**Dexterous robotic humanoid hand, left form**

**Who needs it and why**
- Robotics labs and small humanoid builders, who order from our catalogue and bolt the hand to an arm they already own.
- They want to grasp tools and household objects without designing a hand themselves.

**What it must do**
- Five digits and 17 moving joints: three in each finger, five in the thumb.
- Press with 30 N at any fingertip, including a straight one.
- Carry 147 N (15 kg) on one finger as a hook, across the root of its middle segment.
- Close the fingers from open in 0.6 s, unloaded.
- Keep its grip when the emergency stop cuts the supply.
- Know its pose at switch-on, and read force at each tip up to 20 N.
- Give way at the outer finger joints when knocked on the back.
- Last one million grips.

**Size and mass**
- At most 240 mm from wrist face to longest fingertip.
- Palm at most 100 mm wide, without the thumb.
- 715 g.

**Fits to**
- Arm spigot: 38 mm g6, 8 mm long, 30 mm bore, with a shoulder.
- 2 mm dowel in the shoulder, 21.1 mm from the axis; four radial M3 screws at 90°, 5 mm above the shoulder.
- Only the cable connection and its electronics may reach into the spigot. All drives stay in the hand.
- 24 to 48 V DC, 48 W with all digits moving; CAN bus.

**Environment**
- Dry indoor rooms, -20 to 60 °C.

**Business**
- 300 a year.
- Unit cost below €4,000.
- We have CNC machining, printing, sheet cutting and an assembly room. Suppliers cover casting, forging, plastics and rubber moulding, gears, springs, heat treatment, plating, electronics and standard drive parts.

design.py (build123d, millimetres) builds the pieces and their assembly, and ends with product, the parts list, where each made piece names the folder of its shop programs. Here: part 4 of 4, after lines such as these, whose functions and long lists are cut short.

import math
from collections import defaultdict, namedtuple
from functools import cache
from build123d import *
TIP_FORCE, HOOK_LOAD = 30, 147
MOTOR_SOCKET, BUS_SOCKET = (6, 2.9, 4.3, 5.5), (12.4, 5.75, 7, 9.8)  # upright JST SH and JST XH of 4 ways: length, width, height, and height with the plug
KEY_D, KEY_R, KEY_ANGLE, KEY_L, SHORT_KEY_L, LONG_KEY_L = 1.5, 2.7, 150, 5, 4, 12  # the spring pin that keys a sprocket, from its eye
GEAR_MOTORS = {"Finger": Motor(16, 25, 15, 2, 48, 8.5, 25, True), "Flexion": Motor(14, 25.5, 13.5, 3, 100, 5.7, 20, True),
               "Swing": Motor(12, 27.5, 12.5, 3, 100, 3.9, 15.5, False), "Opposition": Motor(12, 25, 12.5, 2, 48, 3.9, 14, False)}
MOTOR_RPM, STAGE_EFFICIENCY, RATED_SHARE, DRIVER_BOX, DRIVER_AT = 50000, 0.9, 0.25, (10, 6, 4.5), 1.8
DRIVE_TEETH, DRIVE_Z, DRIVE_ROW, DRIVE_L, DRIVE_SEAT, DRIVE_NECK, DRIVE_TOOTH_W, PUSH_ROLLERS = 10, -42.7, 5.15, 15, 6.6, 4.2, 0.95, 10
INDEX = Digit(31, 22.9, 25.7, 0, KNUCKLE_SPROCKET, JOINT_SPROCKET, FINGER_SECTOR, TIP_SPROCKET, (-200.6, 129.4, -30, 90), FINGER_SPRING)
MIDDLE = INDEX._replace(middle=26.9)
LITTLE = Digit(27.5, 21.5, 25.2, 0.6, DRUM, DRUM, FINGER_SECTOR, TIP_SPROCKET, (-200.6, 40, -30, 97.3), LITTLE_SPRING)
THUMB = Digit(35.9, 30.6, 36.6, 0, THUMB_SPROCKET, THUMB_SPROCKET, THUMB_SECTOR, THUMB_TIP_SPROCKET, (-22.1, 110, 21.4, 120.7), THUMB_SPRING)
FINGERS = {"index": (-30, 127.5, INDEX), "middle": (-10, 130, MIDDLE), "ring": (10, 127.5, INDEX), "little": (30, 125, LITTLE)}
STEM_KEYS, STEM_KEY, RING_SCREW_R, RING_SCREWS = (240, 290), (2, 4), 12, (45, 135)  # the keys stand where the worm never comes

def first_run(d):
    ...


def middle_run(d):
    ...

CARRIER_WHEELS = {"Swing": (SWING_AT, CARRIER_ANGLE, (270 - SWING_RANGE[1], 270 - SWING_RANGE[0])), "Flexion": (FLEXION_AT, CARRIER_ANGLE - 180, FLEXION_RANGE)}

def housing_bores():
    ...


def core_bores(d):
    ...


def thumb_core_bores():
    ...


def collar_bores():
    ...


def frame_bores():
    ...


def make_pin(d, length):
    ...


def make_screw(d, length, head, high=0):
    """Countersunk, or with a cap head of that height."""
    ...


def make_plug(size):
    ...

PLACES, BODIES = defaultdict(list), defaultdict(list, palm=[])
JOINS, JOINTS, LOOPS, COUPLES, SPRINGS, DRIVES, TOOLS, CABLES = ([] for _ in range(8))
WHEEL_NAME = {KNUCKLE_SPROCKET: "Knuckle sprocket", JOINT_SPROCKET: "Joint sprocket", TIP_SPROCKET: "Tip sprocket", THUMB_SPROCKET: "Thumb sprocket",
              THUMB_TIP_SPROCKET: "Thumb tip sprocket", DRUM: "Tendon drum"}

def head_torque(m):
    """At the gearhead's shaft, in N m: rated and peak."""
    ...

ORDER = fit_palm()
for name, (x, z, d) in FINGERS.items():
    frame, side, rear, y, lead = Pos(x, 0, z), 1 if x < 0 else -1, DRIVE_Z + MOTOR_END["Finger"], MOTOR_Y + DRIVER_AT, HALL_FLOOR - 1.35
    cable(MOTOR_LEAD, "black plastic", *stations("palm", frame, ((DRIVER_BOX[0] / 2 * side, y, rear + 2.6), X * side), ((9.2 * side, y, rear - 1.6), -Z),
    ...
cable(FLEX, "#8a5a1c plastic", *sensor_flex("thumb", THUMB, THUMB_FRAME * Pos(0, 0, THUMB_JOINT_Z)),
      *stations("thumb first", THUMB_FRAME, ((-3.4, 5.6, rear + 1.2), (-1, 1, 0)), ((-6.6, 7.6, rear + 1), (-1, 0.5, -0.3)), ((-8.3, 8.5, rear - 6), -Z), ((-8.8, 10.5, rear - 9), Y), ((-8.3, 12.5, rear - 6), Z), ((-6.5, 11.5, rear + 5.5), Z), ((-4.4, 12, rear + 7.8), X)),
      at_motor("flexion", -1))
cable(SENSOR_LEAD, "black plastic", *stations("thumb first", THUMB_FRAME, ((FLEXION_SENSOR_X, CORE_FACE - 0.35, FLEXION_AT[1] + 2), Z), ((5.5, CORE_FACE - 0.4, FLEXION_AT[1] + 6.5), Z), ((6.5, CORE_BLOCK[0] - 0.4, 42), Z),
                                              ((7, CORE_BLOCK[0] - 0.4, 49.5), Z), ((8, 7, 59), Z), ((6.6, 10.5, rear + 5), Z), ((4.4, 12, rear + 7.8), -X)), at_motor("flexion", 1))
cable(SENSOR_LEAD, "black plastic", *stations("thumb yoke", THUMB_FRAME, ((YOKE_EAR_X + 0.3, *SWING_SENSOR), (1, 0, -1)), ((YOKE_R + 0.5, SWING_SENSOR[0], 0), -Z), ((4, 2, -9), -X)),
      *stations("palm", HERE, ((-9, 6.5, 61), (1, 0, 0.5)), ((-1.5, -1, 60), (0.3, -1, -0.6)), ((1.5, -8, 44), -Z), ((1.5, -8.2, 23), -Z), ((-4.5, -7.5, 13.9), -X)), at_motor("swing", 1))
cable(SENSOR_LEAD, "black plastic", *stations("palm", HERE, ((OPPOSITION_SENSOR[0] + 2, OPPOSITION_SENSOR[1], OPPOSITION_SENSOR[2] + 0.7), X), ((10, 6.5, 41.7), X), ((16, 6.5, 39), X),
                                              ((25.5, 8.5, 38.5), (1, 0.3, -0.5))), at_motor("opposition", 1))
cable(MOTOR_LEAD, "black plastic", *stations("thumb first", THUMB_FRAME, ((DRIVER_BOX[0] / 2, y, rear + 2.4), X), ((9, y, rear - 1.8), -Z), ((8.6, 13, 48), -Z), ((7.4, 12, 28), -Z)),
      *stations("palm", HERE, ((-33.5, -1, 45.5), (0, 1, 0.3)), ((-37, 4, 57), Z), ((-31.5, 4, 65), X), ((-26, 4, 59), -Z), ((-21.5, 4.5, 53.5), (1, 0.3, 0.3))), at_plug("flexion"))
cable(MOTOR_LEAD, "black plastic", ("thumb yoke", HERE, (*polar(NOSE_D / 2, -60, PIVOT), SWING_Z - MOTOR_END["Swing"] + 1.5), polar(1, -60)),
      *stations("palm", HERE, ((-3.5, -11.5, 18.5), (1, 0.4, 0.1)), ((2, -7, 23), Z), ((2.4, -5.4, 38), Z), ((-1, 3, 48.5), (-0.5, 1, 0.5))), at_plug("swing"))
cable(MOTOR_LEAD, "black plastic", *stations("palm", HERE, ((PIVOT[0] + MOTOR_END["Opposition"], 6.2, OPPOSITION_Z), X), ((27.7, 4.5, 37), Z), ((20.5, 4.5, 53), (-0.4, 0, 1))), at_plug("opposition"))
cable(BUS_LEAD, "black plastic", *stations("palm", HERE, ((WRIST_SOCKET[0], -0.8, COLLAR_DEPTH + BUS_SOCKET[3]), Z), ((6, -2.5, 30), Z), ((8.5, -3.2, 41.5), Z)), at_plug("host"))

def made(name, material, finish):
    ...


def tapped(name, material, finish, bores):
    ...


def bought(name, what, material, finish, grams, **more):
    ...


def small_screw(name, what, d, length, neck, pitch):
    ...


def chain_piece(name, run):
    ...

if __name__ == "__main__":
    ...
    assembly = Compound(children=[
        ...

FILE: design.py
        *[at * make_plug(BUS_SOCKET) for at in PLACES["Bus plug"]],  # Bus plug
        *[at * make_pin(KEY_D, KEY_L) for at in PLACES["Key pin"]],  # Key pin
        *[at * make_pin(KEY_D, SHORT_KEY_L) for at in PLACES["Short key pin"]],  # Short key pin
        *[at * make_pin(KEY_D, LONG_KEY_L) for at in PLACES["Long key pin"]],  # Long key pin
        *[at * make_pin(*STEM_KEY) for at in PLACES["Stem key pin"]],  # Stem key pin
        *[at * make_pin(2, 10) for at in PLACES["Pin 2x10"]],  # Pin 2x10
        *[at * make_pin(2, 12) for at in PLACES["Pin 2x12"]],  # Pin 2x12
        *[at * make_pin(2, 14) for at in PLACES["Pin 2x14"]],  # Pin 2x14
        *[at * make_pin(2, 16) for at in PLACES["Pin 2x16"]],  # Pin 2x16
        *[at * make_pin(2, 18) for at in PLACES["Pin 2x18"]],  # Pin 2x18
        *[at * make_pin(2.5, 6) for at in PLACES["Pin 2.5x6"]],  # Pin 2.5x6
        *[at * make_pin(3, 16) for at in PLACES["Pin 3x16"]],  # Pin 3x16
        *[at * make_pin(3, 18) for at in PLACES["Pin 3x18"]],  # Pin 3x18
        *[at * make_pin(3, 20) for at in PLACES["Pin 3x20"]],  # Pin 3x20
        *[at * make_pin(2, 5.8) for at in PLACES["Roller 2x5.8"]],  # Roller 2x5.8
        *[at * make_pin(3, 11.8) for at in PLACES["Roller 3x11.8"]],  # Roller 3x11.8
        *[at * make_screw(3, 8, 6.72) for at in PLACES["Collar screw"]],  # Collar screw
        *[at * make_screw(2, 4, 4.48) for at in PLACES["Actuator screw"]],  # Actuator screw
        *[at * make_screw(2, 8, 4.48) for at in PLACES["Palm screw"]],  # Palm screw
        *[at * make_screw(2, 10, 3.5, 1.5) for at in PLACES["Cover screw"]],  # Cover screw
        *[at * make_screw(2, 5, 3.8, 2) for at in PLACES["Sleeve screw"]],  # Sleeve screw
        *[at * make_screw(1.6, 5, 3.2) for at in PLACES["Guide screw"]],  # Guide screw
        *[at * make_screw(1.6, 6, 3) for at in PLACES["Shell screw"]],  # Shell screw
        *[at * make_screw(2, 4, 3.5, 0.6) for at in PLACES["Board screw"]],  # Board screw
        *[at * make_screw(2, 2.5, 4, 0.6) for at in PLACES["Ring screw"]],  # Ring screw
        *[at * make_screw(2, 14, 3.5, 1.5) for at in PLACES["Surround screw"]],  # Surround screw
    ])

    ALLOY, STRONG, STEEL, TOUGH, BRONZE = "aluminium 6061-T6", "aluminium 7075-T6", "stainless steel 420", "alloy steel 42CrMo4", "phosphor bronze"
    GREY, DARK, RUBBER = "#6b6a72 anodised", "#2b2b31 anodised", "#383a44 plastic"
    WORM_BEARING = "angular contact ball bearing 718/5 5 x 11 x 3, 25 degrees"  # stands 800 N of thrust; a worm gives 520 N at most
    pieces = {
        **tapped("Wrist collar", ALLOY, "#46454c anodised", collar_bores()), **tapped("Palm frame", STRONG, DARK, frame_bores()), **made("Palm shell", ALLOY, GREY),
        **made("Back cover", "PA12", "#85838b plastic"), **made("Back surround", "PA12", RUBBER), **made("Light guide", "resin", "white plastic"),
        **made("Badge", "resin", "#a5a3ab plastic"), **made("Palm pad", "silicone", RUBBER), **made("Bellows", "silicone", RUBBER),
        **made("Main board", "FR4", "green plastic"), **made("Wrist board", "FR4", "green plastic"),
        **tapped("Actuator housing", STRONG, DARK, housing_bores()), **made("Chain guide", STEEL, "stainless steel"), **made("Worm", STEEL, "polished steel"),
        **made("Drive sprocket", "tool steel O1", "polished steel"), **made("Rod", TOUGH, "nickel"), **made("Link plate", TOUGH, "blackened steel"),
        **made("Finger sector", STEEL, "blackened steel"), **made("Thumb sector", STEEL, "blackened steel"),
        **made("Finger joint cheek", "stainless steel 304", "blackened steel"), **made("Thumb joint cheek", "stainless steel 304", "blackened steel"),
        **tapped("Finger core", STRONG, DARK, core_bores(INDEX)), **tapped("Little finger core", STRONG, DARK, core_bores(LITTLE)),
        **tapped("Thumb core", STRONG, DARK, thumb_core_bores()), **made("Thumb yoke", STRONG, DARK), **made("Carrier cheek", "stainless steel 304", "stainless steel"),
        **made("Thumb sleeve front half", "PA12", RUBBER), **made("Thumb sleeve back half", "PA12", RUBBER),
        **chain_piece("Finger first chain", first_run(INDEX)), **chain_piece("Thumb first chain", first_run(THUMB)),
        **chain_piece("Finger middle chain", middle_run(INDEX)), **chain_piece("Long finger middle chain", middle_run(MIDDLE)),
        **chain_piece("Little finger middle chain", middle_run(LITTLE)), **chain_piece("Thumb middle chain", middle_run(THUMB)),
        **bought("Tendon", "loop of coated steel rope 7 x 19, d 0.6, with two swaged nipples", "steel", "black plastic", 0.3),
        **bought("Push chain", f"stainless triplex push chain, pitch 1.905, {PUSH_ROLLERS} links with end eye, 1050 N", "stainless steel", "polished steel", 1.5),
        **bought("Worm bearing outer ring", WORM_BEARING, "steel", "polished steel", 0.8), **bought("Worm bearing inner ring", WORM_BEARING, "steel", "polished steel", 0.3),
        **bought("Stem bearing outer ring", "ball bearing 6702 15 x 21 x 4", "steel", "polished steel", 2.3), **bought("Stem bearing inner ring", "ball bearing 6702 15 x 21 x 4", "steel", "polished steel", 1.2),
        **bought("Key pin", "heavy coiled spring pin ISO 8748 1.5 x 5", "steel", "blackened steel", 0.06), **bought("Short key pin", "heavy coiled spring pin ISO 8748 1.5 x 4", "steel", "blackened steel", 0.05),
        **bought("Long key pin", "heavy coiled spring pin ISO 8748 1.5 x 12", "steel", "blackened steel", 0.14), **bought("Stem key pin", "heavy coiled spring pin ISO 8748 2 x 4", "steel", "blackened steel", 0.08),
        "Sensor magnet": {"bought": "MAGNET 3x1.5"}, **bought("Joint sensor", "three-axis Hall sensor for the field's angle, 3.3 V, potted, with lead", "epoxy", "black plastic", 0.05),
        **bought("Sensor plug", "keyed flex plug, 4 ways, pitch 0.5", "PA6", "white plastic", 0.02),
        **bought("Tip force sensor", "three-axis tactile force sensor 25 N, 3.3 V, with flex lead", "epoxy", "black plastic", 0.1),
        **bought("Motor socket", "socket JST SH BM04B, 4 ways, 1 A", "PA6", "white plastic", 0.08), **bought("Motor plug", "plug JST SH SHR-04V, 4 ways, 1 A", "PA6", "white plastic", 0.04),
        **bought("Bus socket", "socket JST XH B4B-XH-A, 4 ways, 3 A", "PA6", "white plastic", 0.5), **bought("Bus plug", "plug JST XH XHP-4, 4 ways, 3 A", "PA6", "white plastic", 0.4),
        "Collar screw": {"bought": "ISO10642 M3x8"}, "Actuator screw": {"bought": "ISO10642 M2x4"}, "Palm screw": {"bought": "ISO10642 M2x8"},
        **small_screw("Cover screw", "thread-forming screw for plastics 2 x 10", 2, 10, 0, -0.9), "Sleeve screw": {"bought": "ISO4762 M2x5"},
        **small_screw("Guide screw", "countersunk screw M1.6 x 5, hexagon drive", 1.6, 5, 0.8, 0.35), **small_screw("Shell screw", "countersunk screw M1.6 x 6, hexagon drive", 1.6, 6, 0.8, 0.35),
        **small_screw("Board screw", "low head screw M2 x 4, hexagon drive", 2, 4, 0, 0.4), **small_screw("Ring screw", "low head screw M2 x 2.5, hexagon drive", 2, 2.5, 0, 0.4),
        **small_screw("Surround screw", "thread-forming screw for plastics 2 x 14", 2, 14, 0, -0.9)}
    for name in WHEEL_NAME.values():
        pieces |= made(name, "stainless steel 303" if name == "Tendon drum" else STEEL, "blackened steel")
    for name in ("Finger worm wheel", "Swing worm wheel", "Flexion worm wheel", "Opposition worm wheel", "Core bush", "Cheek bush", "Crank bush", "Tip bush", "Drive bush", "Ear bush"):
        pieces |= made(name, BRONZE, "bronze")
    for kind, m in GEAR_MOTORS.items():
        rated, peak = head_torque(m)
        unit = (f"brushless servo gear motor {m.d} x {m.length:g}, 18 V: motor {m.d} x {m.can:g} with {m.peak} mN m peak and {MOTOR_RPM} rpm, {m.stages}-stage planetary {m.ratio}:1, "
                f"{rated:.2f} N m rated, {peak:.2f} N m peak, Hall sensors, driver {'in a box on its rear' if m.boxed else 'in its end cap'}")
        pieces |= {**bought(f"{kind} motor", unit, "steel", "stainless steel", m.grams), **bought(f"{kind} motor shaft", unit, "steel", "polished steel", 0.4)}
    for size in ("Finger", "Little finger", "Thumb"):
        pieces |= {**made(f"{size} spring", "spring steel", "blackened steel"), **made(f"Left {size.lower()} spring", "spring steel", "blackened steel"),
                   **made(f"{size} spring arbor", "acetal (POM)", "black plastic")}
    for size in ("Finger", "Little finger"):
        pieces |= {**made(f"{size} shell", ALLOY, GREY), **made(f"{size} first pad", "silicone", RUBBER)}
    for size in ("Finger", "Long finger", "Little finger", "Thumb"):
        pieces |= {**made(f"{size} middle link", STRONG, GREY), **made(f"{size} middle pad", "silicone", RUBBER)}
    for size in ("Finger", "Little finger", "Thumb"):
        pieces |= {**made(f"{size} tip", STRONG, GREY), **made(f"{size} tip pad", "silicone", RUBBER)}
    for name in (n for n in PLACES if n.startswith(("Pin ", "Roller "))):
        d, length = map(float, name.split()[1].split("x"))
        what = f"hardened dowel pin ISO 8734 {d:g} m6 x {length:g}" if name.startswith("Pin") else f"hardened needle roller DIN 5402 {d:g} x {length:g}"
        pieces |= bought(name, what, "steel", "polished steel", round(0.006 * d * d * length, 2))

    knuckles = lambda *angles: {f"{name} knuckle": angle for name, angle in zip(FINGERS, angles)}
    thumb = lambda *angles: dict(zip(("thumb opposition", "thumb swing", "thumb flexion"), angles))
    product = {
        "name": "CHOHO dexterous robot hand", "yearly": 300, "pieces": pieces, "bodies": BODIES, "joins": JOINS, "joints": JOINTS, "loops": LOOPS,
        "couples": COUPLES, "springs": SPRINGS, "drives": DRIVES, "tools": TOOLS,
        "slings": [["Bellows-1", "palm", "thumb first"]],  # a boot of 20 Shore A, hooked and bonded at both ends. Over the last of the opposition its outer folds are flat and it stretches
        # Supply, 24 to 48 V from the host; at 24 V, 2 A while all digits move and 2.7 A at most. The host's stop button cuts this rail, and the worms then keep the grip.
        # It enters with the CAN bus at the wrist board (fuse, diodes against reversal and surges, a cut-off at 56 V, bus protection) and goes on to the main board through a four-core lead.
        # Motor rail, 18 V, 3.2 A, from the main board's step-down converter: seven four-core leads (18 V, ground, RS-485 pair, 1 A), one to the driver and encoder in each motor.
        # A motor gives its peak torque near standstill: a finger's driver then turns 0.9 A from the rail into 2.5 A in the winding, and the thumb's take less. The controller lets three peak at once while
        # the worms hold the rest. The rail also feeds the lamps of the light. There are no brakes and no fan.
        # Logic, 3.3 V, 0.1 A: from the main board's regulator for its controller and transceivers, and from each motor's driver for the two sockets in its rear:
        # one takes the four-core lead of its joint's Hall sensor, the other, in the five bending drives, the flex lead of the tip's force sensor.
        "cables": CABLES, "order": ORDER,
        "show": [{"light": True, "seconds": 0.3}, {"move": {**knuckles(38, 14, 7, 0), **thumb(33, 24, 18)}, "seconds": 1.3}, {"move": {**knuckles(0, 0, 0, 0), **thumb(55, -12, 0)}, "seconds": 1.2},
                 {"move": {**knuckles(80, 80, 80, 80), **thumb(-10, 0, 10)}, "seconds": 1.5}, {"move": {**knuckles(0, 0, 0, 0), **thumb(25, -10, 42)}, "seconds": 1.2}, {"move": thumb(0, 0, 0), "seconds": 0.8}],
        "stands": False, "mounted": ["Wrist collar-1"],
        "tolerances": {"together": [["Carrier cheek", f"{kind} worm wheel"] for kind in CARRIER_WHEELS]},  # the holes of the two pins that take the wheels' torque
        "spec": {"grams": 715, "size": [None, None, 213.6], "volts": 24, "watts": 48, "celsius": [-20, 60],
                 # The hook load hangs at the root of a half-closed finger's middle link; on the open one, a push there asks the same of chains and drive
                 "loads": [{"on": "Finger tip-2", "newtons": TIP_FORCE, "way": [0, 1, 0]}, {"on": "Thumb tip-1", "newtons": TIP_FORCE, "way": [0, 0, -1]},
                           {"on": "Long finger middle link-1", "newtons": HOOK_LOAD, "way": [0, 1, 0], "at": [FINGERS["middle"][0], -8, FINGERS["middle"][1] + MIDDLE.first + 5]}]}}
